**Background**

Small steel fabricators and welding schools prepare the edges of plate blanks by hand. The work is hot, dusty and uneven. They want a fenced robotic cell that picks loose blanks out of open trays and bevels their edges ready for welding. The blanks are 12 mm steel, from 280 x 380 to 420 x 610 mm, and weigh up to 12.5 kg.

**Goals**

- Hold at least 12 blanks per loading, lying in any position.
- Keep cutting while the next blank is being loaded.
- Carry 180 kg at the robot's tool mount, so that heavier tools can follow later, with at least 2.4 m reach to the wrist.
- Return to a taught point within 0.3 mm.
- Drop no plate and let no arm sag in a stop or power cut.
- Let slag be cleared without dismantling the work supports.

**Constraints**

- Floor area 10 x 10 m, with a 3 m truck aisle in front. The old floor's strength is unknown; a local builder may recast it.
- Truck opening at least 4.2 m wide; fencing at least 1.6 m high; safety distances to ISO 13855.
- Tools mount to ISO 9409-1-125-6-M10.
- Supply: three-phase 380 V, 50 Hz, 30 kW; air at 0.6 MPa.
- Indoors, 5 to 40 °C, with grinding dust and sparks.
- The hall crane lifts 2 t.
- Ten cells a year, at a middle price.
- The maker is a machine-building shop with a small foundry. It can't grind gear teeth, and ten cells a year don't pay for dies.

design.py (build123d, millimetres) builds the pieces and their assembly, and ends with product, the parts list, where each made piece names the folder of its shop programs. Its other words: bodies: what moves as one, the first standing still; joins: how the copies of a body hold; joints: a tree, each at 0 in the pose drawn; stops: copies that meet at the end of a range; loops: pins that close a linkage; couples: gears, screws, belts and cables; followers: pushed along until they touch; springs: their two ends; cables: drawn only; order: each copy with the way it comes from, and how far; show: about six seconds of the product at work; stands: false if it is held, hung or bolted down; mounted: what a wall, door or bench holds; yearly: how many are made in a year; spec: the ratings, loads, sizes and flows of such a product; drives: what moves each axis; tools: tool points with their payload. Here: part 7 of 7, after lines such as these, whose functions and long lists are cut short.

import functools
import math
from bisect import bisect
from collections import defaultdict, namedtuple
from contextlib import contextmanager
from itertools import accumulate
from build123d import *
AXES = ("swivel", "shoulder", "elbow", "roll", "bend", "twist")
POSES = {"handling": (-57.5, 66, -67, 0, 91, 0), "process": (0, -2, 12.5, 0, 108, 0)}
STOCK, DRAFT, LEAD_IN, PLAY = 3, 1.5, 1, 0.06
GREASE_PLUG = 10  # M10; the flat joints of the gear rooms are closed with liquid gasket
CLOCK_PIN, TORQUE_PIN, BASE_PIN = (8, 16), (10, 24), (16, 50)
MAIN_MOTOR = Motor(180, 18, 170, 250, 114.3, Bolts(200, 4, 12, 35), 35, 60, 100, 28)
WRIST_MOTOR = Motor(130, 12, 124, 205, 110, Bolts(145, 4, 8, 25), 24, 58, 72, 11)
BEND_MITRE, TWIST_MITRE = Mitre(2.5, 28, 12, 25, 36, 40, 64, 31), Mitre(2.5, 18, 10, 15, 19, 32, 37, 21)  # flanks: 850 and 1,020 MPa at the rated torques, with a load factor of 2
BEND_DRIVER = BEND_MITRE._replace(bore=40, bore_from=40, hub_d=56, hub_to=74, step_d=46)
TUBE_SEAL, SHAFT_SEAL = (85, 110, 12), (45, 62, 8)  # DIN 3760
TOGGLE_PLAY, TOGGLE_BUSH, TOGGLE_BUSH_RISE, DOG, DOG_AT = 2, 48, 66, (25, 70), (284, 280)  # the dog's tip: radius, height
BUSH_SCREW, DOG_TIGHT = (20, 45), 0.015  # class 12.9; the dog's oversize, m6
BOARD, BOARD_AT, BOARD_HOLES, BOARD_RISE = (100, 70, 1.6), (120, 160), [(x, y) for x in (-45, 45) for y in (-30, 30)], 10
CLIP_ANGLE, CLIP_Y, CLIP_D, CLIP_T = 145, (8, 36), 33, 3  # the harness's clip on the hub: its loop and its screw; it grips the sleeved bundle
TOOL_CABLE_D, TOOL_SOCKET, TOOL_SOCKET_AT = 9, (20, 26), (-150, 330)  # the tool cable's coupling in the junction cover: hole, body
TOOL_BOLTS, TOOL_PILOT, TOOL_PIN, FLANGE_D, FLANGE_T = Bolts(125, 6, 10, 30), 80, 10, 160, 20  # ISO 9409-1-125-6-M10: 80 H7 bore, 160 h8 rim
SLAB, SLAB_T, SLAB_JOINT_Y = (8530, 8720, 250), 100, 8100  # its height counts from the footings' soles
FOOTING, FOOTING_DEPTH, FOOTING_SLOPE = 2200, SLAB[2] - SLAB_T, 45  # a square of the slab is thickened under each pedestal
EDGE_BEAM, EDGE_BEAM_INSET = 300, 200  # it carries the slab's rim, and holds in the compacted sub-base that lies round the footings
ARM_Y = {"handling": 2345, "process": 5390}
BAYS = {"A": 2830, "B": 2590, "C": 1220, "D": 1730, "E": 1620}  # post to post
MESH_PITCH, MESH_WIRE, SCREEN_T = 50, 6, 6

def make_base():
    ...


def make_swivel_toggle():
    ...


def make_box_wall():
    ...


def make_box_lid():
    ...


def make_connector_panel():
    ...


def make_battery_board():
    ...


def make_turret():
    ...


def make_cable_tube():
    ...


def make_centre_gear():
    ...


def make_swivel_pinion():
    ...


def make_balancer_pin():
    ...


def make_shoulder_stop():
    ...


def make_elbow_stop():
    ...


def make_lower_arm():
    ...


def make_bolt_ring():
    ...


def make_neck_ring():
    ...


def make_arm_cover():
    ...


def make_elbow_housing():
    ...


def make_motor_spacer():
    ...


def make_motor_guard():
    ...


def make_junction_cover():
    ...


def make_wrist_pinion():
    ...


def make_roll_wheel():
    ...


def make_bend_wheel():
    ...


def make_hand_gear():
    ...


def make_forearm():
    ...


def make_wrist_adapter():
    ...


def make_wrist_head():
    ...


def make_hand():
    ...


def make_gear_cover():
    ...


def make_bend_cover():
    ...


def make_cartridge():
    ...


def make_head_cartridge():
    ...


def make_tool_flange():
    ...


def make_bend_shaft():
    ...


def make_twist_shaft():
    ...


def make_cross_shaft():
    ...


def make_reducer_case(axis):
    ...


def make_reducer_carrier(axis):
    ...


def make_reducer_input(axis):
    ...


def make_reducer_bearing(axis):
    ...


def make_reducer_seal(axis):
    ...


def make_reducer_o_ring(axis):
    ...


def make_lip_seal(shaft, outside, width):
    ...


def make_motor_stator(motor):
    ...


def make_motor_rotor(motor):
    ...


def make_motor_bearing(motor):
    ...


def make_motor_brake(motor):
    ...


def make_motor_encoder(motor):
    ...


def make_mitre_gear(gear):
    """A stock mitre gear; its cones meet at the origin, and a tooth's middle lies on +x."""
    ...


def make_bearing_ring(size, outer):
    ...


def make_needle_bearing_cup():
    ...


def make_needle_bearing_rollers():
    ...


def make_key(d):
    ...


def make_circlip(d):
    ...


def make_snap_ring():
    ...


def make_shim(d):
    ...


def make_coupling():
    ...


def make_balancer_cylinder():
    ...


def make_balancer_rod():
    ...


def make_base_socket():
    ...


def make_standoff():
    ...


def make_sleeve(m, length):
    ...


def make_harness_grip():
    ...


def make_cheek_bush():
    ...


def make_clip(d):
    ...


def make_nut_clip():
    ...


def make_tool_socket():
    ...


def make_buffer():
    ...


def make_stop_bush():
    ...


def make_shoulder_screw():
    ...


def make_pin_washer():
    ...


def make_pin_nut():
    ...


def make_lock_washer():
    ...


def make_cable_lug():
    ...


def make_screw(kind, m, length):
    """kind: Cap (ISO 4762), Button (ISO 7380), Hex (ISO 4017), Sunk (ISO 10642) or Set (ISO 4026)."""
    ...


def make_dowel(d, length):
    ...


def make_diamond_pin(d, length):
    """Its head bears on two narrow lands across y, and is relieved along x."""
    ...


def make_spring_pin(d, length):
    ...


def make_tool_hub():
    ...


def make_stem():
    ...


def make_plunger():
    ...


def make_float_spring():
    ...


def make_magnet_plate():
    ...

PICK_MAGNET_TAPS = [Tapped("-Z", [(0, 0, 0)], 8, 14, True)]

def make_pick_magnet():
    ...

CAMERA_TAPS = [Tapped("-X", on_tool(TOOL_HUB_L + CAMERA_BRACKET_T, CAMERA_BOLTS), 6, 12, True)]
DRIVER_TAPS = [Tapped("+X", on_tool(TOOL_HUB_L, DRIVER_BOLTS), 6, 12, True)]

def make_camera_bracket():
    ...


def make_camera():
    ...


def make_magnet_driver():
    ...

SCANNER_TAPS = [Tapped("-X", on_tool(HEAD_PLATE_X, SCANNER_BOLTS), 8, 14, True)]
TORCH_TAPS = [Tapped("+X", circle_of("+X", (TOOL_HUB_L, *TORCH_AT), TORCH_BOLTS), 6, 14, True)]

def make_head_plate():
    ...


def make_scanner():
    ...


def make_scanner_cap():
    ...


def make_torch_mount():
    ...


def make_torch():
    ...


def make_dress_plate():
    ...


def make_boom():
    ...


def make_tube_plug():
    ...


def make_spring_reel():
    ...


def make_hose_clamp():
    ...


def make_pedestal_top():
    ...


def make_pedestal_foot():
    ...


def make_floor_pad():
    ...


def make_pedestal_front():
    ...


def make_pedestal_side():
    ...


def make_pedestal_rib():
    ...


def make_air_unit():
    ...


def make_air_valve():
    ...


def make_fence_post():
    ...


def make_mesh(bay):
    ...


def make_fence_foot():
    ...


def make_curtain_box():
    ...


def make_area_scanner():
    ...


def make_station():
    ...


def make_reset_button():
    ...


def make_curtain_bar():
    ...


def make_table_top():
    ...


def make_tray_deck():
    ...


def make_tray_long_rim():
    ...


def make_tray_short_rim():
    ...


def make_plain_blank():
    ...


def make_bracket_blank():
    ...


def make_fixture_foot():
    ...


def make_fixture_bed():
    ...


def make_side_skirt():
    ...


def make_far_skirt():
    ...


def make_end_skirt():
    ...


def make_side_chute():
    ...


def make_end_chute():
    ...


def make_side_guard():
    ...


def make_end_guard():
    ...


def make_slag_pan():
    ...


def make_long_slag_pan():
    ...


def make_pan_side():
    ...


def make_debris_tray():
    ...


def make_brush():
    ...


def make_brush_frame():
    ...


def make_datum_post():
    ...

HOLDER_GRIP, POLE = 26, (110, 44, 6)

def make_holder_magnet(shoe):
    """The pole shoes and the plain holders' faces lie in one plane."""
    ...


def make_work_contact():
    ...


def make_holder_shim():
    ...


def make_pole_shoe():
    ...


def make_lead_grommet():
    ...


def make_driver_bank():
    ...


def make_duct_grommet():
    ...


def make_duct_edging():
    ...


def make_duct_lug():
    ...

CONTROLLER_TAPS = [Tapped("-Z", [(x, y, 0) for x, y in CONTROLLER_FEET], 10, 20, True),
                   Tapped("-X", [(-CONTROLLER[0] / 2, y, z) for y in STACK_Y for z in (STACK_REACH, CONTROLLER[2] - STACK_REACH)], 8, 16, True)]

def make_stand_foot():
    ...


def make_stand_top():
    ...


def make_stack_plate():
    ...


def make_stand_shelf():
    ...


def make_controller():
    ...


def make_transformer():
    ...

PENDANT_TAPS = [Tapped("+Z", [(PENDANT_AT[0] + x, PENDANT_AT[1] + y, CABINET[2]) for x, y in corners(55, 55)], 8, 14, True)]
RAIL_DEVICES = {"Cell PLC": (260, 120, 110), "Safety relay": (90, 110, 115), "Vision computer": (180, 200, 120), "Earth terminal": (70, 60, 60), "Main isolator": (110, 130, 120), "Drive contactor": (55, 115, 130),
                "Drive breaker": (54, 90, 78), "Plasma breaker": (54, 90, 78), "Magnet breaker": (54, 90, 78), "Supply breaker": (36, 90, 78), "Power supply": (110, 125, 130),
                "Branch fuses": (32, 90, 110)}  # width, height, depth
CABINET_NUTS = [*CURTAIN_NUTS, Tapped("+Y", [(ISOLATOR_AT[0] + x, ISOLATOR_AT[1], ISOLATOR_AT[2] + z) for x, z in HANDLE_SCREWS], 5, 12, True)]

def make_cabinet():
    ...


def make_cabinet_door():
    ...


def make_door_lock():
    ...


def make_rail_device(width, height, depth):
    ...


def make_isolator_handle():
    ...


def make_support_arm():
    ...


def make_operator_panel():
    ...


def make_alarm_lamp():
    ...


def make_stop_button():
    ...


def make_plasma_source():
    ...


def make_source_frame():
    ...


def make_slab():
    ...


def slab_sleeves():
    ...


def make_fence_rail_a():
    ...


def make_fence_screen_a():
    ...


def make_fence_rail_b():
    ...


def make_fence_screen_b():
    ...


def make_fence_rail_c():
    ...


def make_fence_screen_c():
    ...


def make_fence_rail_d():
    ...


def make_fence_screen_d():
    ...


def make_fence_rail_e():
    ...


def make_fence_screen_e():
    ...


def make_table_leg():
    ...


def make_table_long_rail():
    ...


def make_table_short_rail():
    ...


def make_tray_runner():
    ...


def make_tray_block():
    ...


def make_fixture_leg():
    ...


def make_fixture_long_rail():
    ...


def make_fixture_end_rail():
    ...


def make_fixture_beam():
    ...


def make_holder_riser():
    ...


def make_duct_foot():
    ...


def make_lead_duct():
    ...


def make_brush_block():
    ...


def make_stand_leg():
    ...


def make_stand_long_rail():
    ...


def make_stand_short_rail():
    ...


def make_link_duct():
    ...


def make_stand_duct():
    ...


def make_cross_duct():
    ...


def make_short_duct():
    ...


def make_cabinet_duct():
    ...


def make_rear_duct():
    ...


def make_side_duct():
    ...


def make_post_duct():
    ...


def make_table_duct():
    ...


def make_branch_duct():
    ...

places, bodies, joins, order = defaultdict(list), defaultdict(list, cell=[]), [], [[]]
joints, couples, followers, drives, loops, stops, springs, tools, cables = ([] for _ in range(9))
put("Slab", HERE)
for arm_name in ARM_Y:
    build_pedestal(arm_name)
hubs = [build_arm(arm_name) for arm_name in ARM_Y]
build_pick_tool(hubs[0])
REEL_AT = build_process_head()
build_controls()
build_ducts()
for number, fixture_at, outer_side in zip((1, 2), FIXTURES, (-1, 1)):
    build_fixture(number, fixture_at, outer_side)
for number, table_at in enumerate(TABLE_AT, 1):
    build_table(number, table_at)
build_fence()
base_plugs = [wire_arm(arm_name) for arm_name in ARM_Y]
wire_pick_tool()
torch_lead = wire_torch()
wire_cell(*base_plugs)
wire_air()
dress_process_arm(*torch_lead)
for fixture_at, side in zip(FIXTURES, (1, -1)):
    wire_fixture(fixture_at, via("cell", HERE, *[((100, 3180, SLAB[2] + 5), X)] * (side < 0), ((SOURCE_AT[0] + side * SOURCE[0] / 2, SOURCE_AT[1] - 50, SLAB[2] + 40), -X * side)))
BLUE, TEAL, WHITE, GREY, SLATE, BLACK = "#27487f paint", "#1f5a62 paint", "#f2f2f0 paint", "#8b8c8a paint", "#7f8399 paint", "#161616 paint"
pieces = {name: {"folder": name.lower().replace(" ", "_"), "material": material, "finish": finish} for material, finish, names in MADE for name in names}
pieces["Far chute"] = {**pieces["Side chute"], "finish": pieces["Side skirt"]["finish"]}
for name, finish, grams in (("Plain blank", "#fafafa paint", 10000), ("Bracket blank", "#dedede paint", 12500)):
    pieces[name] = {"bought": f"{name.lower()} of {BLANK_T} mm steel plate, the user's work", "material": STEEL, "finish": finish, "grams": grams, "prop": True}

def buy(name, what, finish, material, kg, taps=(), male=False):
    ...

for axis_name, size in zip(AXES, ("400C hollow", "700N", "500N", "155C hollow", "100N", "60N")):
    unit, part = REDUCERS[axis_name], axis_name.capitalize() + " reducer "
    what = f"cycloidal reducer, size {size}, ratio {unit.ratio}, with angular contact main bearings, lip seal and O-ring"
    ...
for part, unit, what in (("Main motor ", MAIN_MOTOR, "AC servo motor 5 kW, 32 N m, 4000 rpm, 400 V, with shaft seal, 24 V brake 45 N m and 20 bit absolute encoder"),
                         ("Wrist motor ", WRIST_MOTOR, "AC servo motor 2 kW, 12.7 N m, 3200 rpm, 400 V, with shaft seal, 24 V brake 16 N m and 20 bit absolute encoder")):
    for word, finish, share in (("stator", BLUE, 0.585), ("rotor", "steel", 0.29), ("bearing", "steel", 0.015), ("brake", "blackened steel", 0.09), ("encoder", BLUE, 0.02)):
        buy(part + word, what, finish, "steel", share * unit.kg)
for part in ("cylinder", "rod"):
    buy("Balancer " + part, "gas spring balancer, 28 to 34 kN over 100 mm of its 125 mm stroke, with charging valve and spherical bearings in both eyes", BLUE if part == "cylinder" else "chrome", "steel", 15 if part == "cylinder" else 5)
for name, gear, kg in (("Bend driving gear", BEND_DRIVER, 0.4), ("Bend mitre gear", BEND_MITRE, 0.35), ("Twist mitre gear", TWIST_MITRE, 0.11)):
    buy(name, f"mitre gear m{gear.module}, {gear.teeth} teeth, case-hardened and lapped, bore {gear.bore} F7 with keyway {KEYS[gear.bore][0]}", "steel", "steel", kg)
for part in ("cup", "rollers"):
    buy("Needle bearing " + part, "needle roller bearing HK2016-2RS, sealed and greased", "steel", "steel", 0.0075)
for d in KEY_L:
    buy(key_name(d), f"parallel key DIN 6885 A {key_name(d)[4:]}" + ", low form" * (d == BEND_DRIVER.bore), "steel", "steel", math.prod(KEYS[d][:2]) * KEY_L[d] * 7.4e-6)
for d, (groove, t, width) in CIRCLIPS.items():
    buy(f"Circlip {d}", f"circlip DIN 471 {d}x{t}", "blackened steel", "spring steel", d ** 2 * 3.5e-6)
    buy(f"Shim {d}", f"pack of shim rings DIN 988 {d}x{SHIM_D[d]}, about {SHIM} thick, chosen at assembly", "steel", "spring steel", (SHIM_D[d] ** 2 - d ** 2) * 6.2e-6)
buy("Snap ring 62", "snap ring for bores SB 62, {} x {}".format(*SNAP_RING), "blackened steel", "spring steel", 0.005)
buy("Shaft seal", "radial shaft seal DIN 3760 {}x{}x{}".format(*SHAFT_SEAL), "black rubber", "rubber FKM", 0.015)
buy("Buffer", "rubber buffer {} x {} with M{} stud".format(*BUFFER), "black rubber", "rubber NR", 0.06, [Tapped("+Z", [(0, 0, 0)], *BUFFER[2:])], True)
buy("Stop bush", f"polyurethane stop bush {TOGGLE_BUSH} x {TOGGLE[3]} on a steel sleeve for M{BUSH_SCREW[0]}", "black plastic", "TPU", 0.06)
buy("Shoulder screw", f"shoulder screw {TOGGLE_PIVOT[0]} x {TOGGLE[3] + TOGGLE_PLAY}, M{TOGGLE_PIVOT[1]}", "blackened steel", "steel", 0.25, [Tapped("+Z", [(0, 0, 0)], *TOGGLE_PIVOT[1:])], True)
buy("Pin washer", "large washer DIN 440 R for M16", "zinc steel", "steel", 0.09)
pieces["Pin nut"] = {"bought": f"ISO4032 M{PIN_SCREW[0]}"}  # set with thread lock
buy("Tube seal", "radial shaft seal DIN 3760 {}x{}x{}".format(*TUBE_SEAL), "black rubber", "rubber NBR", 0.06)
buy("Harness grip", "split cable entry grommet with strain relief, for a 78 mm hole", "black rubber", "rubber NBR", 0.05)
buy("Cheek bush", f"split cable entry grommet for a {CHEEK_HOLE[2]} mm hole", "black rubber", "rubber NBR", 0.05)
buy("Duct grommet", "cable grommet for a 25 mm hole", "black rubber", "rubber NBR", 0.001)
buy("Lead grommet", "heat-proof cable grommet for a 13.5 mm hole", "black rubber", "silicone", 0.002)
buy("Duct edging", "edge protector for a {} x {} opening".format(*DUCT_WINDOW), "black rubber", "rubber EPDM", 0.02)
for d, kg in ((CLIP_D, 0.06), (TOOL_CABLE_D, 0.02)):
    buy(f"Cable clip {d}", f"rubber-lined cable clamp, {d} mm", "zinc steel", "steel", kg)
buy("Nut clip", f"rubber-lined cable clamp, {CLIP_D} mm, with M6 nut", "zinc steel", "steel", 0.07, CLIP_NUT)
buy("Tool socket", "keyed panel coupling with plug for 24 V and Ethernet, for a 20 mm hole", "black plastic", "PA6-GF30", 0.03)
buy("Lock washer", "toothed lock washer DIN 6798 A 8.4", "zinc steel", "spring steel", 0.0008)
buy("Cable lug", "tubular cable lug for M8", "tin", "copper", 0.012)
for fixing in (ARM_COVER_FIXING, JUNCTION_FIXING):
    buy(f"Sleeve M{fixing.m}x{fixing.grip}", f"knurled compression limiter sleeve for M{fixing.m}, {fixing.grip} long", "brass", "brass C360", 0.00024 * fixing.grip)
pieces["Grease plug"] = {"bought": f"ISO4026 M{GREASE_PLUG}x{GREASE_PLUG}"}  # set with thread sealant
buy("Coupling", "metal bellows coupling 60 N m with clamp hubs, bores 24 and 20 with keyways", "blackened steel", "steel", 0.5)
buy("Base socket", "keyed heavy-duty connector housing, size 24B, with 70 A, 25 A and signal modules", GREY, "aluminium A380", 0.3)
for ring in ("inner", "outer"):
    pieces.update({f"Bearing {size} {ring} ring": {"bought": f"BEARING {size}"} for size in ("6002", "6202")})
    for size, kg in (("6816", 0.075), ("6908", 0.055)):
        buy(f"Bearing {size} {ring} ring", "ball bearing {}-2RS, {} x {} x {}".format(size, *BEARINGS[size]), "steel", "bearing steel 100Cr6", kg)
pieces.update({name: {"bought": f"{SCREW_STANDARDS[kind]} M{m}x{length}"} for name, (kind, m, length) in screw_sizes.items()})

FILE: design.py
pieces.update({name: {"bought": name.replace("Dowel", "ISO2338")} for name in places if name.startswith("Dowel")})
buy("Dowel {}x{}".format(*DOG), "through-hardened dowel pin ISO 8734 A, {} m6 x {}".format(*DOG), "steel", "bearing steel 100Cr6", 0.27)  # the swivel's dog
for d, length in (CLOCK_PIN, (TOOL_PIN, 24), BASE_PIN):
    buy(f"Diamond pin {d}x{length}", f"hardened diamond locating pin, shank {d} m6, head {d - PLAY}, {length} long", "steel", "steel", d ** 2 * length * 4.6e-6)
buy("Spring pin {}x{}".format(*TORQUE_PIN), "heavy-duty slotted spring pin ISO 8752 {}x{}, 35 kN in single shear".format(*TORQUE_PIN), "blackened steel", "spring steel", 0.009)
pieces["Standoff"] = {"bought": f"STANDOFF M3x{BOARD_RISE}"}
buy("Pick magnet", "electro-permanent lifting magnet 52 mm, 24 V pulse, 900 N", "#8a4a30 paint", "steel", 0.8, PICK_MAGNET_TAPS)
buy("Camera", "structured-light 3D camera, 24 V 20 W, Ethernet", WHITE, "aluminium A380", 1.4, CAMERA_TAPS)
buy("Magnet driver", "four-channel magnet pulse driver with double-blank sensing, 24 V", BLACK, "aluminium A380", 0.9, DRIVER_TAPS)
for name, finish, kg, taps in (("Scanner", "#7a5aa8 paint", 4.5, SCANNER_TAPS), ("Scanner cap", "#7cd04c paint", 0.5, ())):
    buy(name, "laser line scanner with air-purged window, 24 V 25 W, Ethernet", finish, "aluminium A380", kg, taps)
for name, finish, kg, taps in (("Torch mount", "#1f8560 paint", 1.6, TORCH_TAPS), ("Torch", "brass", 1.4, ())):
    buy(name, "plasma machine torch 105 A in a collision-sensing mount", finish, "brass C360", kg, taps)
buy("Spring reel", "spring balancer 3 to 5 kg with tube clamp", BLACK, "aluminium A380", 1.5)
buy("Tube plug", "ribbed end plug for 25 x 3 tube", "black plastic", "LDPE", 0.004)
buy("Hose clamp", "conduit holder for 70 mm hose", "black plastic", "PA6", 0.4)
buy("Air unit", "filter regulator and fine filter G1/4 with gauge and bracket, 0.6 MPa", "#2a3436 paint", "aluminium A380", 0.9)
buy("Air valve", "solenoid shut-off valve G1/4, 24 V, with bracket", "#2a3436 paint", "aluminium A380", 0.4)
for bay_name, bay_length in BAYS.items():
    buy(f"Fence mesh {bay_name}", f"welded wire mesh panel, {MESH_PITCH} mm pitch, for a bay of {bay_length} mm", BLACK, "steel", bay_length * 0.0035)
for part in ("emitter", "receiver"):
    buy("Curtain " + part, f"type 4 safety light curtain {part}, 1500 mm, 30 mm resolution, 6 m range, 24 V, with slot clamps", "#a4a8b8 paint", "aluminium 6063-T6", 1.8)
buy("Curtain box", "connection box for a light curtain, 24 V, with slot clamp", "#a8a070 plastic", "PA6-GF30", 0.6)
buy("Area scanner", "type 3 safety laser scanner, 270 degrees, 5.5 m protective field, 80 ms, 24 V, with splitter plug and slot clamp", "#2c3034 paint", "aluminium A380", 1.2)
for name, finish, kg in (("Stop station", "#a4a8b8 plastic", 0.15), ("Station button", "#c01414 plastic", 0.05)):
    buy(name, "two-channel emergency stop button in a box with slot clamp, 24 V", finish, "PC-ABS V0", kg)
buy("Reset button", "lit reset button in a box with slot clamp, 24 V", "#a4a8b8 plastic", "PC-ABS V0", 0.15)
for kind, what, parts in (("Plain", "", [("Plain holder", "#e2e2de paint", 11)]), ("Shoe", " raised pole shoe and", [("Shoe holder", "#46444a paint", 11), ("Pole shoe", "#b9b548 paint", 0.2)])):
    what = f"electro-permanent holding magnet 250 x 100, 400 V pulse, with{what} sprung 150 A work contact"
    for name, finish, kg in parts:
        buy(name, what, finish, "steel", kg)
    buy(kind + " contact", what, "copper", "copper", 0.3)
for name, finish, kg in (("Brush", "#5c5c5a paint", 1.5), ("Brush frame", WHITE, 6)):
    buy(name, "brass wire brush plate 290 x 250 in a holder", finish, "steel", kg)
buy("Driver bank", "24-channel magnet control unit in its floor enclosure, 400 V", "#76787c paint", "steel", 60)
buy("Controller", "six-axis robot controller, 380 V 5 kVA, with 60 A and 18 A amplifiers, brake outputs, 24 V input for its computer, and safety board with zone limits", "#55585c paint", "steel", 70, CONTROLLER_TAPS)
buy("Transformer", "three-phase isolating transformer 380 V, 10 kVA", "#2c3034 paint", "steel", 65)
for name, finish, kg in (("Cabinet", "#939596 paint", 120), ("Cabinet door", "#939596 paint", 12), ("Door lock", BLACK, 0.3)):
    buy(name, "floor-standing enclosure 800 x 600 x 2000 with plinth, filter vent and two doors", finish, "steel", kg, PENDANT_TAPS + CABINET_NUTS if name == "Cabinet" else ())
for name, finish, kg in (("Support arm", WHITE, 9), ("Operator panel", "#8a8c70 paint", 12), ("Alarm lamp", "#b01414 plastic", 0.3), ("Stop button", "#c01414 plastic", 0.05)):
    buy(name, "operator terminal on a support arm, 24 V, with touch screen, reset key, alarm lamp and two-channel emergency stop button", finish, "aluminium A380", kg)
for name, what in zip(RAIL_DEVICES, ("PLC with I/O, 24 V", "configurable safety relay with twelve two-channel inputs, and direct and delayed outputs, 24 V", "vision computer, 24 V 120 W", "earth terminal block for 16 mm2", "main isolator and breaker 400 V 63 A",
                                     "contactor 400 V 65 A, 24 V coil", "circuit breaker 400 V D20", "circuit breaker 400 V C32", "circuit breaker 400 V C16 with 30 mA earth leakage trip", "circuit breaker 400 V C6", "power supply 24 V 480 W",
                                     "electronic fuse block, 24 V, eight branches of 2 to 6 A")):
    buy(name, what + ", with rail clip for a 35 mm rail", "grey plastic", "PC-ABS V0", math.prod(RAIL_DEVICES[name]) * 6e-7)
buy("Isolator handle", "lockable rotary handle with extension shaft for the main isolator", "#c01414 plastic", "PA6-GF30", 0.2)

for name, finish, kg in (("Plasma source", "#7a0c0c paint", 30), ("Source frame", "black plastic", 3)):
    buy(name, "plasma power source 105 A, 380 V 18 kVA, air 220 l/min", finish, "steel", kg)
FOOTING_SOLE = FOOTING - 2 * FOOTING_DEPTH * math.tan(math.radians(FOOTING_SLOPE))
FOOTING_VOLUME = FOOTING_DEPTH * (FOOTING ** 2 + FOOTING * FOOTING_SOLE + FOOTING_SOLE ** 2) / 3
EDGE_BEAM_L = 2 * sum(side - 2 * EDGE_BEAM_INSET - EDGE_BEAM for side in SLAB[:2])
SLAB_VOLUME = SLAB[0] * SLAB[1] * SLAB_T + len(ARM_Y) * FOOTING_VOLUME + EDGE_BEAM_L * EDGE_BEAM * FOOTING_DEPTH
buy("Slab", f"reinforced concrete floor slab C25/30 in a steel edge frame, {SLAB[2]} thick under the pedestals, with epoxy coat and welded-in anchor sleeves, cast on site by the builder in one pour",
    "#e4e583 paint", "concrete", SLAB_VOLUME * 2.4e-6, slab_sleeves())

WORK = [
    ((-48, 25, -4.5, 0, 69.5, 40), (-59, 4, 34, 0, 52, 0), 1),
    ((-47.7, 30.6, 6.3, 0, 53.1, 40), (-56, 19.5, 41, 0, 29.5, 0), 0.7),
    ((-48, 10, -5, 0, 85, 40), (-72, 27, 31, -32, 50, 0), 1),
    ((140, 10, -5, 25, 80, 100), (-72, 5, 20, 0, 65, 60), 2),
    ((140, 35, 8.5, 0, 46.5, 100), (-30, 0, 15, 30, 80, -60), 1),
]
SHOW = [{"move": {f"{arm} {axis}": round(to - now, 1) for arm, pose in zip(POSES, poses) for axis, to, now in zip(AXES, pose, POSES[arm])}, "seconds": seconds} for *poses, seconds in WORK]


def placed(name, shape):
    return [place * shape for place in places[name]]


if __name__ == "__main__":
    assembly = Compound(children=[
        *placed("Slab", make_slab()),  # Slab
        *placed("Floor pad", make_floor_pad()),  # Floor pad
        *placed("Hex screw M20x180", make_screw("Hex", 20, 180)),  # Hex screw M20x180
        *placed("Pedestal top", make_pedestal_top()),  # Pedestal top
        *placed("Pedestal front", make_pedestal_front()),  # Pedestal front
        *placed("Pedestal side", make_pedestal_side()),  # Pedestal side
        *placed("Pedestal rib", make_pedestal_rib()),  # Pedestal rib
        *placed("Pedestal foot", make_pedestal_foot()),  # Pedestal foot
        *placed("Hex screw M20x40", make_screw("Hex", 20, 40)),  # Hex screw M20x40
        *placed("Dowel 16x50", make_dowel(16, 50)),  # Dowel 16x50
        *placed("Diamond pin 16x50", make_diamond_pin(16, 50)),  # Diamond pin 16x50
        *placed("Air unit", make_air_unit()),  # Air unit
        *placed("Air valve", make_air_valve()),  # Air valve
        *placed("Cap screw M6x16", make_screw("Cap", 6, 16)),  # Cap screw M6x16
        *placed("Turret", make_turret()),  # Turret
        *placed("Balancer pin", make_balancer_pin()),  # Balancer pin
        *placed("Dowel 25x70", make_dowel(DOG[0] + DOG_TIGHT, DOG[1])),  # Dowel 25x70
        *placed("Diamond pin 8x16", make_diamond_pin(8, 16)),  # Diamond pin 8x16
        *placed("Swivel reducer case", make_reducer_case("swivel")),  # Swivel reducer case
        *placed("Swivel reducer carrier", make_reducer_carrier("swivel")),  # Swivel reducer carrier
        *placed("Swivel reducer input", make_reducer_input("swivel")),  # Swivel reducer input
        *placed("Swivel reducer seal", make_reducer_seal("swivel")),  # Swivel reducer seal
        *placed("Swivel reducer O-ring", make_reducer_o_ring("swivel")),  # Swivel reducer O-ring
        *placed("Swivel reducer bearing", make_reducer_bearing("swivel")),  # Swivel reducer bearing
        *placed("Centre gear", make_centre_gear()),  # Centre gear
        *placed("Cap screw M8x40, thread lock", make_screw("Cap", 8, 40)),  # Cap screw M8x40, thread lock
        *placed("Tube seal", make_lip_seal(*TUBE_SEAL)),  # Tube seal
        *placed("Cap screw M12x55, thread lock", make_screw("Cap", 12, 55)),  # Cap screw M12x55, thread lock
        *placed("Base", make_base()),  # Base
        *placed("Grease plug", make_screw("Set", GREASE_PLUG, GREASE_PLUG)),  # Grease plug
        *placed("Cap screw M16x55", make_screw("Cap", 16, 55)),  # Cap screw M16x55
        *placed("Cap screw M20x60", make_screw("Cap", 20, 60)),  # Cap screw M20x60
        *placed("Cable tube", make_cable_tube()),  # Cable tube
        *placed("Harness grip", make_harness_grip()),  # Harness grip
        *placed("Cheek bush", make_cheek_bush()),  # Cheek bush
        *placed("Main motor stator", make_motor_stator(MAIN_MOTOR)),  # Main motor stator
        *placed("Main motor rotor", make_motor_rotor(MAIN_MOTOR)),  # Main motor rotor
        *placed("Main motor brake", make_motor_brake(MAIN_MOTOR)),  # Main motor brake
        *placed("Main motor encoder", make_motor_encoder(MAIN_MOTOR)),  # Main motor encoder
        *placed("Main motor bearing", make_motor_bearing(MAIN_MOTOR)),  # Main motor bearing
        *placed("Swivel pinion", make_swivel_pinion()),  # Swivel pinion
        *placed("Set screw M8x10, thread lock", make_screw("Set", 8, 10)),  # Set screw M8x10, thread lock
        *placed("Cap screw M12x35, thread lock", make_screw("Cap", 12, 35)),  # Cap screw M12x35, thread lock
        *placed("Stop bush", make_stop_bush()),  # Stop bush
        *placed("Cap screw M20x45", make_screw("Cap", 20, 45)),  # Cap screw M20x45
        *placed("Swivel toggle", make_swivel_toggle()),  # Swivel toggle
        *placed("Shoulder screw", make_shoulder_screw()),  # Shoulder screw
        *placed("Box wall", make_box_wall()),  # Box wall
        *placed("Box lid", make_box_lid()),  # Box lid
        *placed("Cap screw M8x16", make_screw("Cap", 8, 16)),  # Cap screw M8x16
        *placed("Lock washer", make_lock_washer()),  # Lock washer
        *placed("Cable lug", make_cable_lug()),  # Cable lug
        *placed("Cap screw M8x20", make_screw("Cap", 8, 20)),  # Cap screw M8x20
        *placed("Connector panel", make_connector_panel()),  # Connector panel
        *placed("Standoff", make_standoff()),  # Standoff
        *placed("Battery board", make_battery_board()),  # Battery board
        *placed("Cap screw M3x8", make_screw("Cap", 3, 8)),  # Cap screw M3x8
        *placed("Base socket", make_base_socket()),  # Base socket
        *placed("Cap screw M4x10", make_screw("Cap", 4, 10)),  # Cap screw M4x10
        *placed("Button screw M4x10", make_screw("Button", 4, 10)),  # Button screw M4x10
        *placed("Shoulder reducer case", make_reducer_case("shoulder")),  # Shoulder reducer case
        *placed("Shoulder reducer carrier", make_reducer_carrier("shoulder")),  # Shoulder reducer carrier
        *placed("Shoulder reducer input", make_reducer_input("shoulder")),  # Shoulder reducer input
        *placed("Shoulder reducer seal", make_reducer_seal("shoulder")),  # Shoulder reducer seal
        *placed("Shoulder reducer O-ring", make_reducer_o_ring("shoulder")),  # Shoulder reducer O-ring
        *placed("Shoulder reducer bearing", make_reducer_bearing("shoulder")),  # Shoulder reducer bearing
        *placed("Shoulder stop", make_shoulder_stop()),  # Shoulder stop
        *placed("Buffer", make_buffer()),  # Buffer
        *placed("Cap screw M12x80, thread lock", make_screw("Cap", 12, 80)),  # Cap screw M12x80, thread lock
        *placed("Cap screw M12x60, thread lock", make_screw("Cap", 12, 60)),  # Cap screw M12x60, thread lock
        *placed("Cable clip 33", make_clip(CLIP_D)),  # Cable clip 33
        *placed("Cap screw M6x14, thread lock", make_screw("Cap", 6, 14)),  # Cap screw M6x14, thread lock
        *placed("Lower arm", make_lower_arm()),  # Lower arm
        *placed("Nut clip", make_nut_clip()),  # Nut clip
        *placed("Cap screw M6x45, thread lock", make_screw("Cap", 6, 45)),  # Cap screw M6x45, thread lock
        *placed("Bolt ring", make_bolt_ring()),  # Bolt ring
        *placed("Cap screw M16x55, thread lock", make_screw("Cap", 16, 55)),  # Cap screw M16x55, thread lock
        *placed("Arm cover", make_arm_cover()),  # Arm cover
        *placed("Sleeve M6x5", make_sleeve(6, 5)),  # Sleeve M6x5
        *placed("Button screw M6x16, thread lock", make_screw("Button", 6, 16)),  # Button screw M6x16, thread lock
        *placed("Balancer cylinder", make_balancer_cylinder()),  # Balancer cylinder
        *placed("Balancer rod", make_balancer_rod()),  # Balancer rod
        *placed("Circlip 40", make_circlip(40)),  # Circlip 40
        *placed("Pin washer", make_pin_washer()),  # Pin washer
        *placed("Cap screw M16x120, thread lock", make_screw("Cap", 16, 120)),  # Cap screw M16x120, thread lock
        *placed("Pin nut", make_pin_nut()),  # Pin nut
        *placed("Elbow housing", make_elbow_housing()),  # Elbow housing
        *placed("Elbow reducer case", make_reducer_case("elbow")),  # Elbow reducer case
        *placed("Elbow reducer carrier", make_reducer_carrier("elbow")),  # Elbow reducer carrier
        *placed("Elbow reducer input", make_reducer_input("elbow")),  # Elbow reducer input
        *placed("Elbow reducer seal", make_reducer_seal("elbow")),  # Elbow reducer seal
        *placed("Elbow reducer O-ring", make_reducer_o_ring("elbow")),  # Elbow reducer O-ring
        *placed("Elbow reducer bearing", make_reducer_bearing("elbow")),  # Elbow reducer bearing
        *placed("Elbow stop", make_elbow_stop()),  # Elbow stop
        *placed("Cap screw M10x80, thread lock", make_screw("Cap", 10, 80)),  # Cap screw M10x80, thread lock
        *placed("Cap screw M10x50, thread lock", make_screw("Cap", 10, 50)),  # Cap screw M10x50, thread lock
        *placed("Cap screw M16x60, thread lock", make_screw("Cap", 16, 60)),  # Cap screw M16x60, thread lock
        *placed("Forearm", make_forearm()),  # Forearm
        *placed("Roll reducer case", make_reducer_case("roll")),  # Roll reducer case
        *placed("Roll reducer carrier", make_reducer_carrier("roll")),  # Roll reducer carrier
        *placed("Roll reducer input", make_reducer_input("roll")),  # Roll reducer input
        *placed("Roll reducer seal", make_reducer_seal("roll")),  # Roll reducer seal
        *placed("Roll reducer O-ring", make_reducer_o_ring("roll")),  # Roll reducer O-ring
        *placed("Roll reducer bearing", make_reducer_bearing("roll")),  # Roll reducer bearing
        *placed("Shaft seal", make_lip_seal(*SHAFT_SEAL)),  # Shaft seal
        *placed("Cap screw M12x100, thread lock", make_screw("Cap", 12, 100)),  # Cap screw M12x100, thread lock
        *placed("Roll wheel", make_roll_wheel()),  # Roll wheel
        *placed("Wrist head", make_wrist_head()),  # Wrist head
        *placed("Spring pin 10x24", make_spring_pin(10, 24)),  # Spring pin 10x24
        *placed("Wrist adapter", make_wrist_adapter()),  # Wrist adapter
        *placed("Bend shaft", make_bend_shaft()),  # Bend shaft
        *placed("Needle bearing cup", make_needle_bearing_cup()),  # Needle bearing cup
        *placed("Needle bearing rollers", make_needle_bearing_rollers()),  # Needle bearing rollers
        *placed("Bearing 6908 inner ring", make_bearing_ring("6908", False)),  # Bearing 6908 inner ring
        *placed("Bearing 6908 outer ring", make_bearing_ring("6908", True)),  # Bearing 6908 outer ring
        *placed("Snap ring 62", make_snap_ring()),  # Snap ring 62
        *placed("Shim 40", make_shim(40)),  # Shim 40
        *placed("Key 12x6x25", make_key(40)),  # Key 12x6x25
        *placed("Bend driving gear", make_mitre_gear(BEND_DRIVER)),  # Bend driving gear
        *placed("Twist shaft", make_twist_shaft()),  # Twist shaft
        *placed("Bearing 6002 inner ring", make_bearing_ring("6002", False)),  # Bearing 6002 inner ring
        *placed("Bearing 6002 outer ring", make_bearing_ring("6002", True)),  # Bearing 6002 outer ring
        *placed("Shim 15", make_shim(15)),  # Shim 15
        *placed("Key 5x5x18", make_key(15)),  # Key 5x5x18
        *placed("Twist mitre gear", make_mitre_gear(TWIST_MITRE)),  # Twist mitre gear
        *placed("Circlip 15", make_circlip(15)),  # Circlip 15
        *placed("Neck ring", make_neck_ring()),  # Neck ring
        *placed("Cap screw M12x90, thread lock", make_screw("Cap", 12, 90)),  # Cap screw M12x90, thread lock
        *placed("Cap screw M10x90, thread lock", make_screw("Cap", 10, 90)),  # Cap screw M10x90, thread lock
        *placed("Cable clip 9", make_clip(TOOL_CABLE_D)),  # Cable clip 9
        *placed("Bend wheel", make_bend_wheel()),  # Bend wheel
        *placed("Key 6x6x20", make_key(20)),  # Key 6x6x20
        *placed("Coupling", make_coupling()),  # Coupling
        *placed("Cap screw M10x40, thread lock", make_screw("Cap", 10, 40)),  # Cap screw M10x40, thread lock
        *placed("Wrist motor stator", make_motor_stator(WRIST_MOTOR)),  # Wrist motor stator
        *placed("Wrist motor rotor", make_motor_rotor(WRIST_MOTOR)),  # Wrist motor rotor
        *placed("Wrist motor brake", make_motor_brake(WRIST_MOTOR)),  # Wrist motor brake
        *placed("Wrist motor encoder", make_motor_encoder(WRIST_MOTOR)),  # Wrist motor encoder
        *placed("Wrist motor bearing", make_motor_bearing(WRIST_MOTOR)),  # Wrist motor bearing
        *placed("Wrist pinion", make_wrist_pinion()),  # Wrist pinion
        *placed("Set screw M6x10, thread lock", make_screw("Set", 6, 10)),  # Set screw M6x10, thread lock
        *placed("Cap screw M8x25, thread lock", make_screw("Cap", 8, 25)),  # Cap screw M8x25, thread lock
        *placed("Motor spacer", make_motor_spacer()),  # Motor spacer
        *placed("Cap screw M8x90, thread lock", make_screw("Cap", 8, 90)),  # Cap screw M8x90, thread lock
        *placed("Hand", make_hand()),  # Hand
        *placed("Cross shaft", make_cross_shaft()),  # Cross shaft
        *placed("Bearing 6202 inner ring", make_bearing_ring("6202", False)),  # Bearing 6202 inner ring
        *placed("Bearing 6202 outer ring", make_bearing_ring("6202", True)),  # Bearing 6202 outer ring
        *placed("Head cartridge", make_head_cartridge()),  # Head cartridge
        *placed("Bearing 6816 inner ring", make_bearing_ring("6816", False)),  # Bearing 6816 inner ring
        *placed("Bearing 6816 outer ring", make_bearing_ring("6816", True)),  # Bearing 6816 outer ring
        *placed("Cap screw M6x40, thread lock", make_screw("Cap", 6, 40)),  # Cap screw M6x40, thread lock
        *placed("Hand gear", make_hand_gear()),  # Hand gear
        *placed("Cartridge", make_cartridge()),  # Cartridge
        *placed("Cap screw M6x16, thread lock", make_screw("Cap", 6, 16)),  # Cap screw M6x16, thread lock
        *placed("Gear cover", make_gear_cover()),  # Gear cover
        *placed("Cap screw M5x16, thread lock", make_screw("Cap", 5, 16)),  # Cap screw M5x16, thread lock
        *placed("Bend reducer case", make_reducer_case("bend")),  # Bend reducer case
        *placed("Bend reducer carrier", make_reducer_carrier("bend")),  # Bend reducer carrier
        *placed("Bend reducer input", make_reducer_input("bend")),  # Bend reducer input
        *placed("Bend reducer seal", make_reducer_seal("bend")),  # Bend reducer seal
        *placed("Bend reducer O-ring", make_reducer_o_ring("bend")),  # Bend reducer O-ring
        *placed("Bend reducer bearing", make_reducer_bearing("bend")),  # Bend reducer bearing
        *placed("Shim 25", make_shim(25)),  # Shim 25
        *placed("Key 8x7x28", make_key(25)),  # Key 8x7x28
        *placed("Bend mitre gear", make_mitre_gear(BEND_MITRE)),  # Bend mitre gear
        *placed("Circlip 25", make_circlip(25)),  # Circlip 25
        *placed("Cap screw M8x35, thread lock", make_screw("Cap", 8, 35)),  # Cap screw M8x35, thread lock
        *placed("Bend cover", make_bend_cover()),  # Bend cover
        *placed("Twist reducer case", make_reducer_case("twist")),  # Twist reducer case
        *placed("Twist reducer carrier", make_reducer_carrier("twist")),  # Twist reducer carrier
        *placed("Twist reducer input", make_reducer_input("twist")),  # Twist reducer input
        *placed("Twist reducer seal", make_reducer_seal("twist")),  # Twist reducer seal
        *placed("Twist reducer O-ring", make_reducer_o_ring("twist")),  # Twist reducer O-ring
        *placed("Twist reducer bearing", make_reducer_bearing("twist")),  # Twist reducer bearing
        *placed("Tool flange", make_tool_flange()),  # Tool flange
        *placed("Cap screw M8x20, thread lock", make_screw("Cap", 8, 20)),  # Cap screw M8x20, thread lock
        *placed("Motor guard", make_motor_guard()),  # Motor guard
        *placed("Junction cover", make_junction_cover()),  # Junction cover
        *placed("Sleeve M6x10", make_sleeve(6, 10)),  # Sleeve M6x10
        *placed("Cap screw M6x20, thread lock", make_screw("Cap", 6, 20)),  # Cap screw M6x20, thread lock
        *placed("Tool socket", make_tool_socket()),  # Tool socket
        *placed("Diamond pin 10x24", make_diamond_pin(10, 24)),  # Diamond pin 10x24
        *placed("Tool hub", make_tool_hub()),  # Tool hub
        *placed("Cap screw M10x30, thread lock", make_screw("Cap", 10, 30)),  # Cap screw M10x30, thread lock
        *placed("Stem", make_stem()),  # Stem
        *placed("Dowel 8x90", make_dowel(8, 90)),  # Dowel 8x90
        *placed("Camera bracket", make_camera_bracket()),  # Camera bracket
        *placed("Camera", make_camera()),  # Camera
        *placed("Magnet driver", make_magnet_driver()),  # Magnet driver
        *placed("Float spring", make_float_spring()),  # Float spring
        *placed("Plunger", make_plunger()),  # Plunger
        *placed("Magnet plate", make_magnet_plate()),  # Magnet plate
        *placed("Pick magnet", make_pick_magnet()),  # Pick magnet
        *placed("Dowel 8x60", make_dowel(8, 60)),  # Dowel 8x60
        *placed("Head plate", make_head_plate()),  # Head plate
        *placed("Scanner", make_scanner()),  # Scanner
        *placed("Scanner cap", make_scanner_cap()),  # Scanner cap
        *placed("Torch mount", make_torch_mount()),  # Torch mount
        *placed("Torch", make_torch()),  # Torch
        *placed("Dress plate", make_dress_plate()),  # Dress plate
        *placed("Boom", make_boom()),  # Boom
        *placed("Spring reel", make_spring_reel()),  # Spring reel
        *placed("Tube plug", make_tube_plug()),  # Tube plug
        *placed("Hose clamp", make_hose_clamp()),  # Hose clamp
        *placed("Cap screw M8x16, thread lock", make_screw("Cap", 8, 16)),  # Cap screw M8x16, thread lock
        *placed("Stand leg", make_stand_leg()),  # Stand leg
        *placed("Stand short rail", make_stand_short_rail()),  # Stand short rail
        *placed("Stand long rail", make_stand_long_rail()),  # Stand long rail
        *placed("Stand foot", make_stand_foot()),  # Stand foot
        *placed("Stand shelf", make_stand_shelf()),  # Stand shelf
        *placed("Stand top", make_stand_top()),  # Stand top
        *placed("Hex screw M10x70", make_screw("Hex", 10, 70)),  # Hex screw M10x70
        *placed("Transformer", make_transformer()),  # Transformer
        *placed("Controller", make_controller()),  # Controller
        *placed("Cap screw M10x20", make_screw("Cap", 10, 20)),  # Cap screw M10x20
        *placed("Stack plate", make_stack_plate()),  # Stack plate
        *placed("Cabinet", make_cabinet()),  # Cabinet
        *placed("Hex screw M12x80", make_screw("Hex", 12, 80)),  # Hex screw M12x80
        *placed("Main isolator", make_rail_device(*RAIL_DEVICES["Main isolator"])),  # Main isolator
        *placed("Drive contactor", make_rail_device(*RAIL_DEVICES["Drive contactor"])),  # Drive contactor
        *placed("Drive breaker", make_rail_device(*RAIL_DEVICES["Drive breaker"])),  # Drive breaker
        *placed("Plasma breaker", make_rail_device(*RAIL_DEVICES["Plasma breaker"])),  # Plasma breaker
        *placed("Magnet breaker", make_rail_device(*RAIL_DEVICES["Magnet breaker"])),  # Magnet breaker
        *placed("Supply breaker", make_rail_device(*RAIL_DEVICES["Supply breaker"])),  # Supply breaker
        *placed("Power supply", make_rail_device(*RAIL_DEVICES["Power supply"])),  # Power supply
        *placed("Branch fuses", make_rail_device(*RAIL_DEVICES["Branch fuses"])),  # Branch fuses
        *placed("Cell PLC", make_rail_device(*RAIL_DEVICES["Cell PLC"])),  # Cell PLC
        *placed("Safety relay", make_rail_device(*RAIL_DEVICES["Safety relay"])),  # Safety relay
        *placed("Vision computer", make_rail_device(*RAIL_DEVICES["Vision computer"])),  # Vision computer
        *placed("Earth terminal", make_rail_device(*RAIL_DEVICES["Earth terminal"])),  # Earth terminal
        *placed("Isolator handle", make_isolator_handle()),  # Isolator handle
        *placed("Button screw M5x16", make_screw("Button", 5, 16)),  # Button screw M5x16
        *placed("Cabinet door", make_cabinet_door()),  # Cabinet door
        *placed("Door lock", make_door_lock()),  # Door lock
        *placed("Support arm", make_support_arm()),  # Support arm
        *placed("Operator panel", make_operator_panel()),  # Operator panel
        *placed("Alarm lamp", make_alarm_lamp()),  # Alarm lamp
        *placed("Stop button", make_stop_button()),  # Stop button
        *placed("Plasma source", make_plasma_source()),  # Plasma source
        *placed("Source frame", make_source_frame()),  # Source frame
        *placed("Stand duct", make_stand_duct()),  # Stand duct
        *placed("Duct lug", make_duct_lug()),  # Duct lug
        *placed("Cross duct", make_cross_duct()),  # Cross duct
        *placed("Short duct", make_short_duct()),  # Short duct
        *placed("Cabinet duct", make_cabinet_duct()),  # Cabinet duct
        *placed("Rear duct", make_rear_duct()),  # Rear duct
        *placed("Side duct", make_side_duct()),  # Side duct
        *placed("Duct grommet", make_duct_grommet()),  # Duct grommet
        *placed("Duct edging", make_duct_edging()),  # Duct edging
        *placed("Cap screw M8x10", make_screw("Cap", 8, 10)),  # Cap screw M8x10
        *placed("Post duct", make_post_duct()),  # Post duct
        *placed("Table duct", make_table_duct()),  # Table duct
        *placed("Branch duct", make_branch_duct()),  # Branch duct
        *placed("Duct foot", make_duct_foot()),  # Duct foot
        *placed("Link duct", make_link_duct()),  # Link duct
        *placed("Fixture leg", make_fixture_leg()),  # Fixture leg
        *placed("Fixture long rail", make_fixture_long_rail()),  # Fixture long rail
        *placed("Fixture end rail", make_fixture_end_rail()),  # Fixture end rail
        *placed("Fixture foot", make_fixture_foot()),  # Fixture foot
        *placed("Lead duct", make_lead_duct()),  # Lead duct
        *placed("Fixture beam", make_fixture_beam()),  # Fixture beam
        *placed("Fixture bed", make_fixture_bed()),  # Fixture bed
        *placed("Debris tray", make_debris_tray()),  # Debris tray
        *placed("Brush block", make_brush_block()),  # Brush block
        *placed("Brush frame", make_brush_frame()),  # Brush frame
        *placed("Brush", make_brush()),  # Brush
        *placed("Far chute", make_side_chute()),  # Far chute

        *placed("Side guard", make_side_guard()),  # Side guard
        *placed("Side chute", make_side_chute()),  # Side chute
        *placed("End chute", make_end_chute()),  # End chute
        *placed("End guard", make_end_guard()),  # End guard
        *placed("Datum post", make_datum_post()),  # Datum post
        *placed("Hex screw M12x30", make_screw("Hex", 12, 30)),  # Hex screw M12x30
        *placed("Cap screw M8x14", make_screw("Cap", 8, 14)),  # Cap screw M8x14
        *placed("Lead grommet", make_lead_grommet()),  # Lead grommet
        *placed("Holder riser", make_holder_riser()),  # Holder riser
        *placed("Holder shim", make_holder_shim()),  # Holder shim
        *placed("Plain holder", make_holder_magnet(0)),  # Plain holder
        *placed("Plain contact", make_work_contact()),  # Plain contact
        *placed("Shoe holder", make_holder_magnet(POLE[2])),  # Shoe holder
        *placed("Pole shoe", make_pole_shoe()),  # Pole shoe
        *placed("Shoe contact", make_work_contact()),  # Shoe contact
        *placed("Cap screw M10x180", make_screw("Cap", 10, 180)),  # Cap screw M10x180
        *placed("Far skirt", make_far_skirt()),  # Far skirt
        *placed("Side skirt", make_side_skirt()),  # Side skirt
        *placed("Button screw M6x12", make_screw("Button", 6, 12)),  # Button screw M6x12
        *placed("End skirt", make_end_skirt()),  # End skirt
        *placed("Slag pan", make_slag_pan()),  # Slag pan
        *placed("Pan side", make_pan_side()),  # Pan side
        *placed("Long slag pan", make_long_slag_pan()),  # Long slag pan
        *placed("Driver bank", make_driver_bank()),  # Driver bank
        *placed("Table leg", make_table_leg()),  # Table leg
        *placed("Table long rail", make_table_long_rail()),  # Table long rail
        *placed("Table short rail", make_table_short_rail()),  # Table short rail
        *placed("Table top", make_table_top()),  # Table top
        *placed("Tray deck", make_tray_deck()),  # Tray deck
        *placed("Tray block", make_tray_block()),  # Tray block
        *placed("Tray runner", make_tray_runner()),  # Tray runner
        *placed("Tray short rim", make_tray_short_rim()),  # Tray short rim
        *placed("Tray long rim", make_tray_long_rim()),  # Tray long rim
        *placed("Plain blank", make_plain_blank()),  # Plain blank
        *placed("Bracket blank", make_bracket_blank()),  # Bracket blank
        *placed("Fence post", make_fence_post()),  # Fence post
        *placed("Fence rail A", make_fence_rail_a()),  # Fence rail A
        *placed("Button screw M8x60", make_screw("Button", 8, 60)),  # Button screw M8x60
        *placed("Fence mesh A", make_mesh("A")),  # Fence mesh A
        *placed("Fence screen A", make_fence_screen_a()),  # Fence screen A
        *placed("Fence foot", make_fence_foot()),  # Fence foot
        *placed("Sunk screw M12x40", make_screw("Sunk", 12, 40)),  # Sunk screw M12x40
        *placed("Fence rail B", make_fence_rail_b()),  # Fence rail B
        *placed("Fence mesh B", make_mesh("B")),  # Fence mesh B
        *placed("Fence screen B", make_fence_screen_b()),  # Fence screen B
        *placed("Fence rail C", make_fence_rail_c()),  # Fence rail C
        *placed("Fence mesh C", make_mesh("C")),  # Fence mesh C
        *placed("Fence screen C", make_fence_screen_c()),  # Fence screen C
        *placed("Fence rail D", make_fence_rail_d()),  # Fence rail D
        *placed("Fence mesh D", make_mesh("D")),  # Fence mesh D
        *placed("Fence screen D", make_fence_screen_d()),  # Fence screen D
        *placed("Fence rail E", make_fence_rail_e()),  # Fence rail E
        *placed("Fence mesh E", make_mesh("E")),  # Fence mesh E
        *placed("Fence screen E", make_fence_screen_e()),  # Fence screen E
        *placed("Curtain emitter", make_curtain_bar()),  # Curtain emitter
        *placed("Curtain receiver", make_curtain_bar()),  # Curtain receiver
        *placed("Button screw M5x40", make_screw("Button", 5, 40)),  # Button screw M5x40
        *placed("Curtain box", make_curtain_box()),  # Curtain box
        *placed("Area scanner", make_area_scanner()),  # Area scanner
        *placed("Stop station", make_station()),  # Stop station
        *placed("Station button", make_stop_button()),  # Station button
        *placed("Reset button", make_reset_button()),  # Reset button
    ])

product = {
    "name": "Two-arm robotic bin picking and plate bevelling cell", "yearly": 10, "pieces": pieces, "bodies": dict(bodies), "joins": joins,
    "joints": joints, "couples": couples, "followers": followers, "loops": loops, "stops": stops, "springs": springs, "drives": drives, "tools": tools, "cables": cables,
    "order": order[0], "show": SHOW, "stands": False, "mounted": ["Slab-1"],
    "spec": {"grams": 31000000, "volts": 380, "watts": 30000},
}
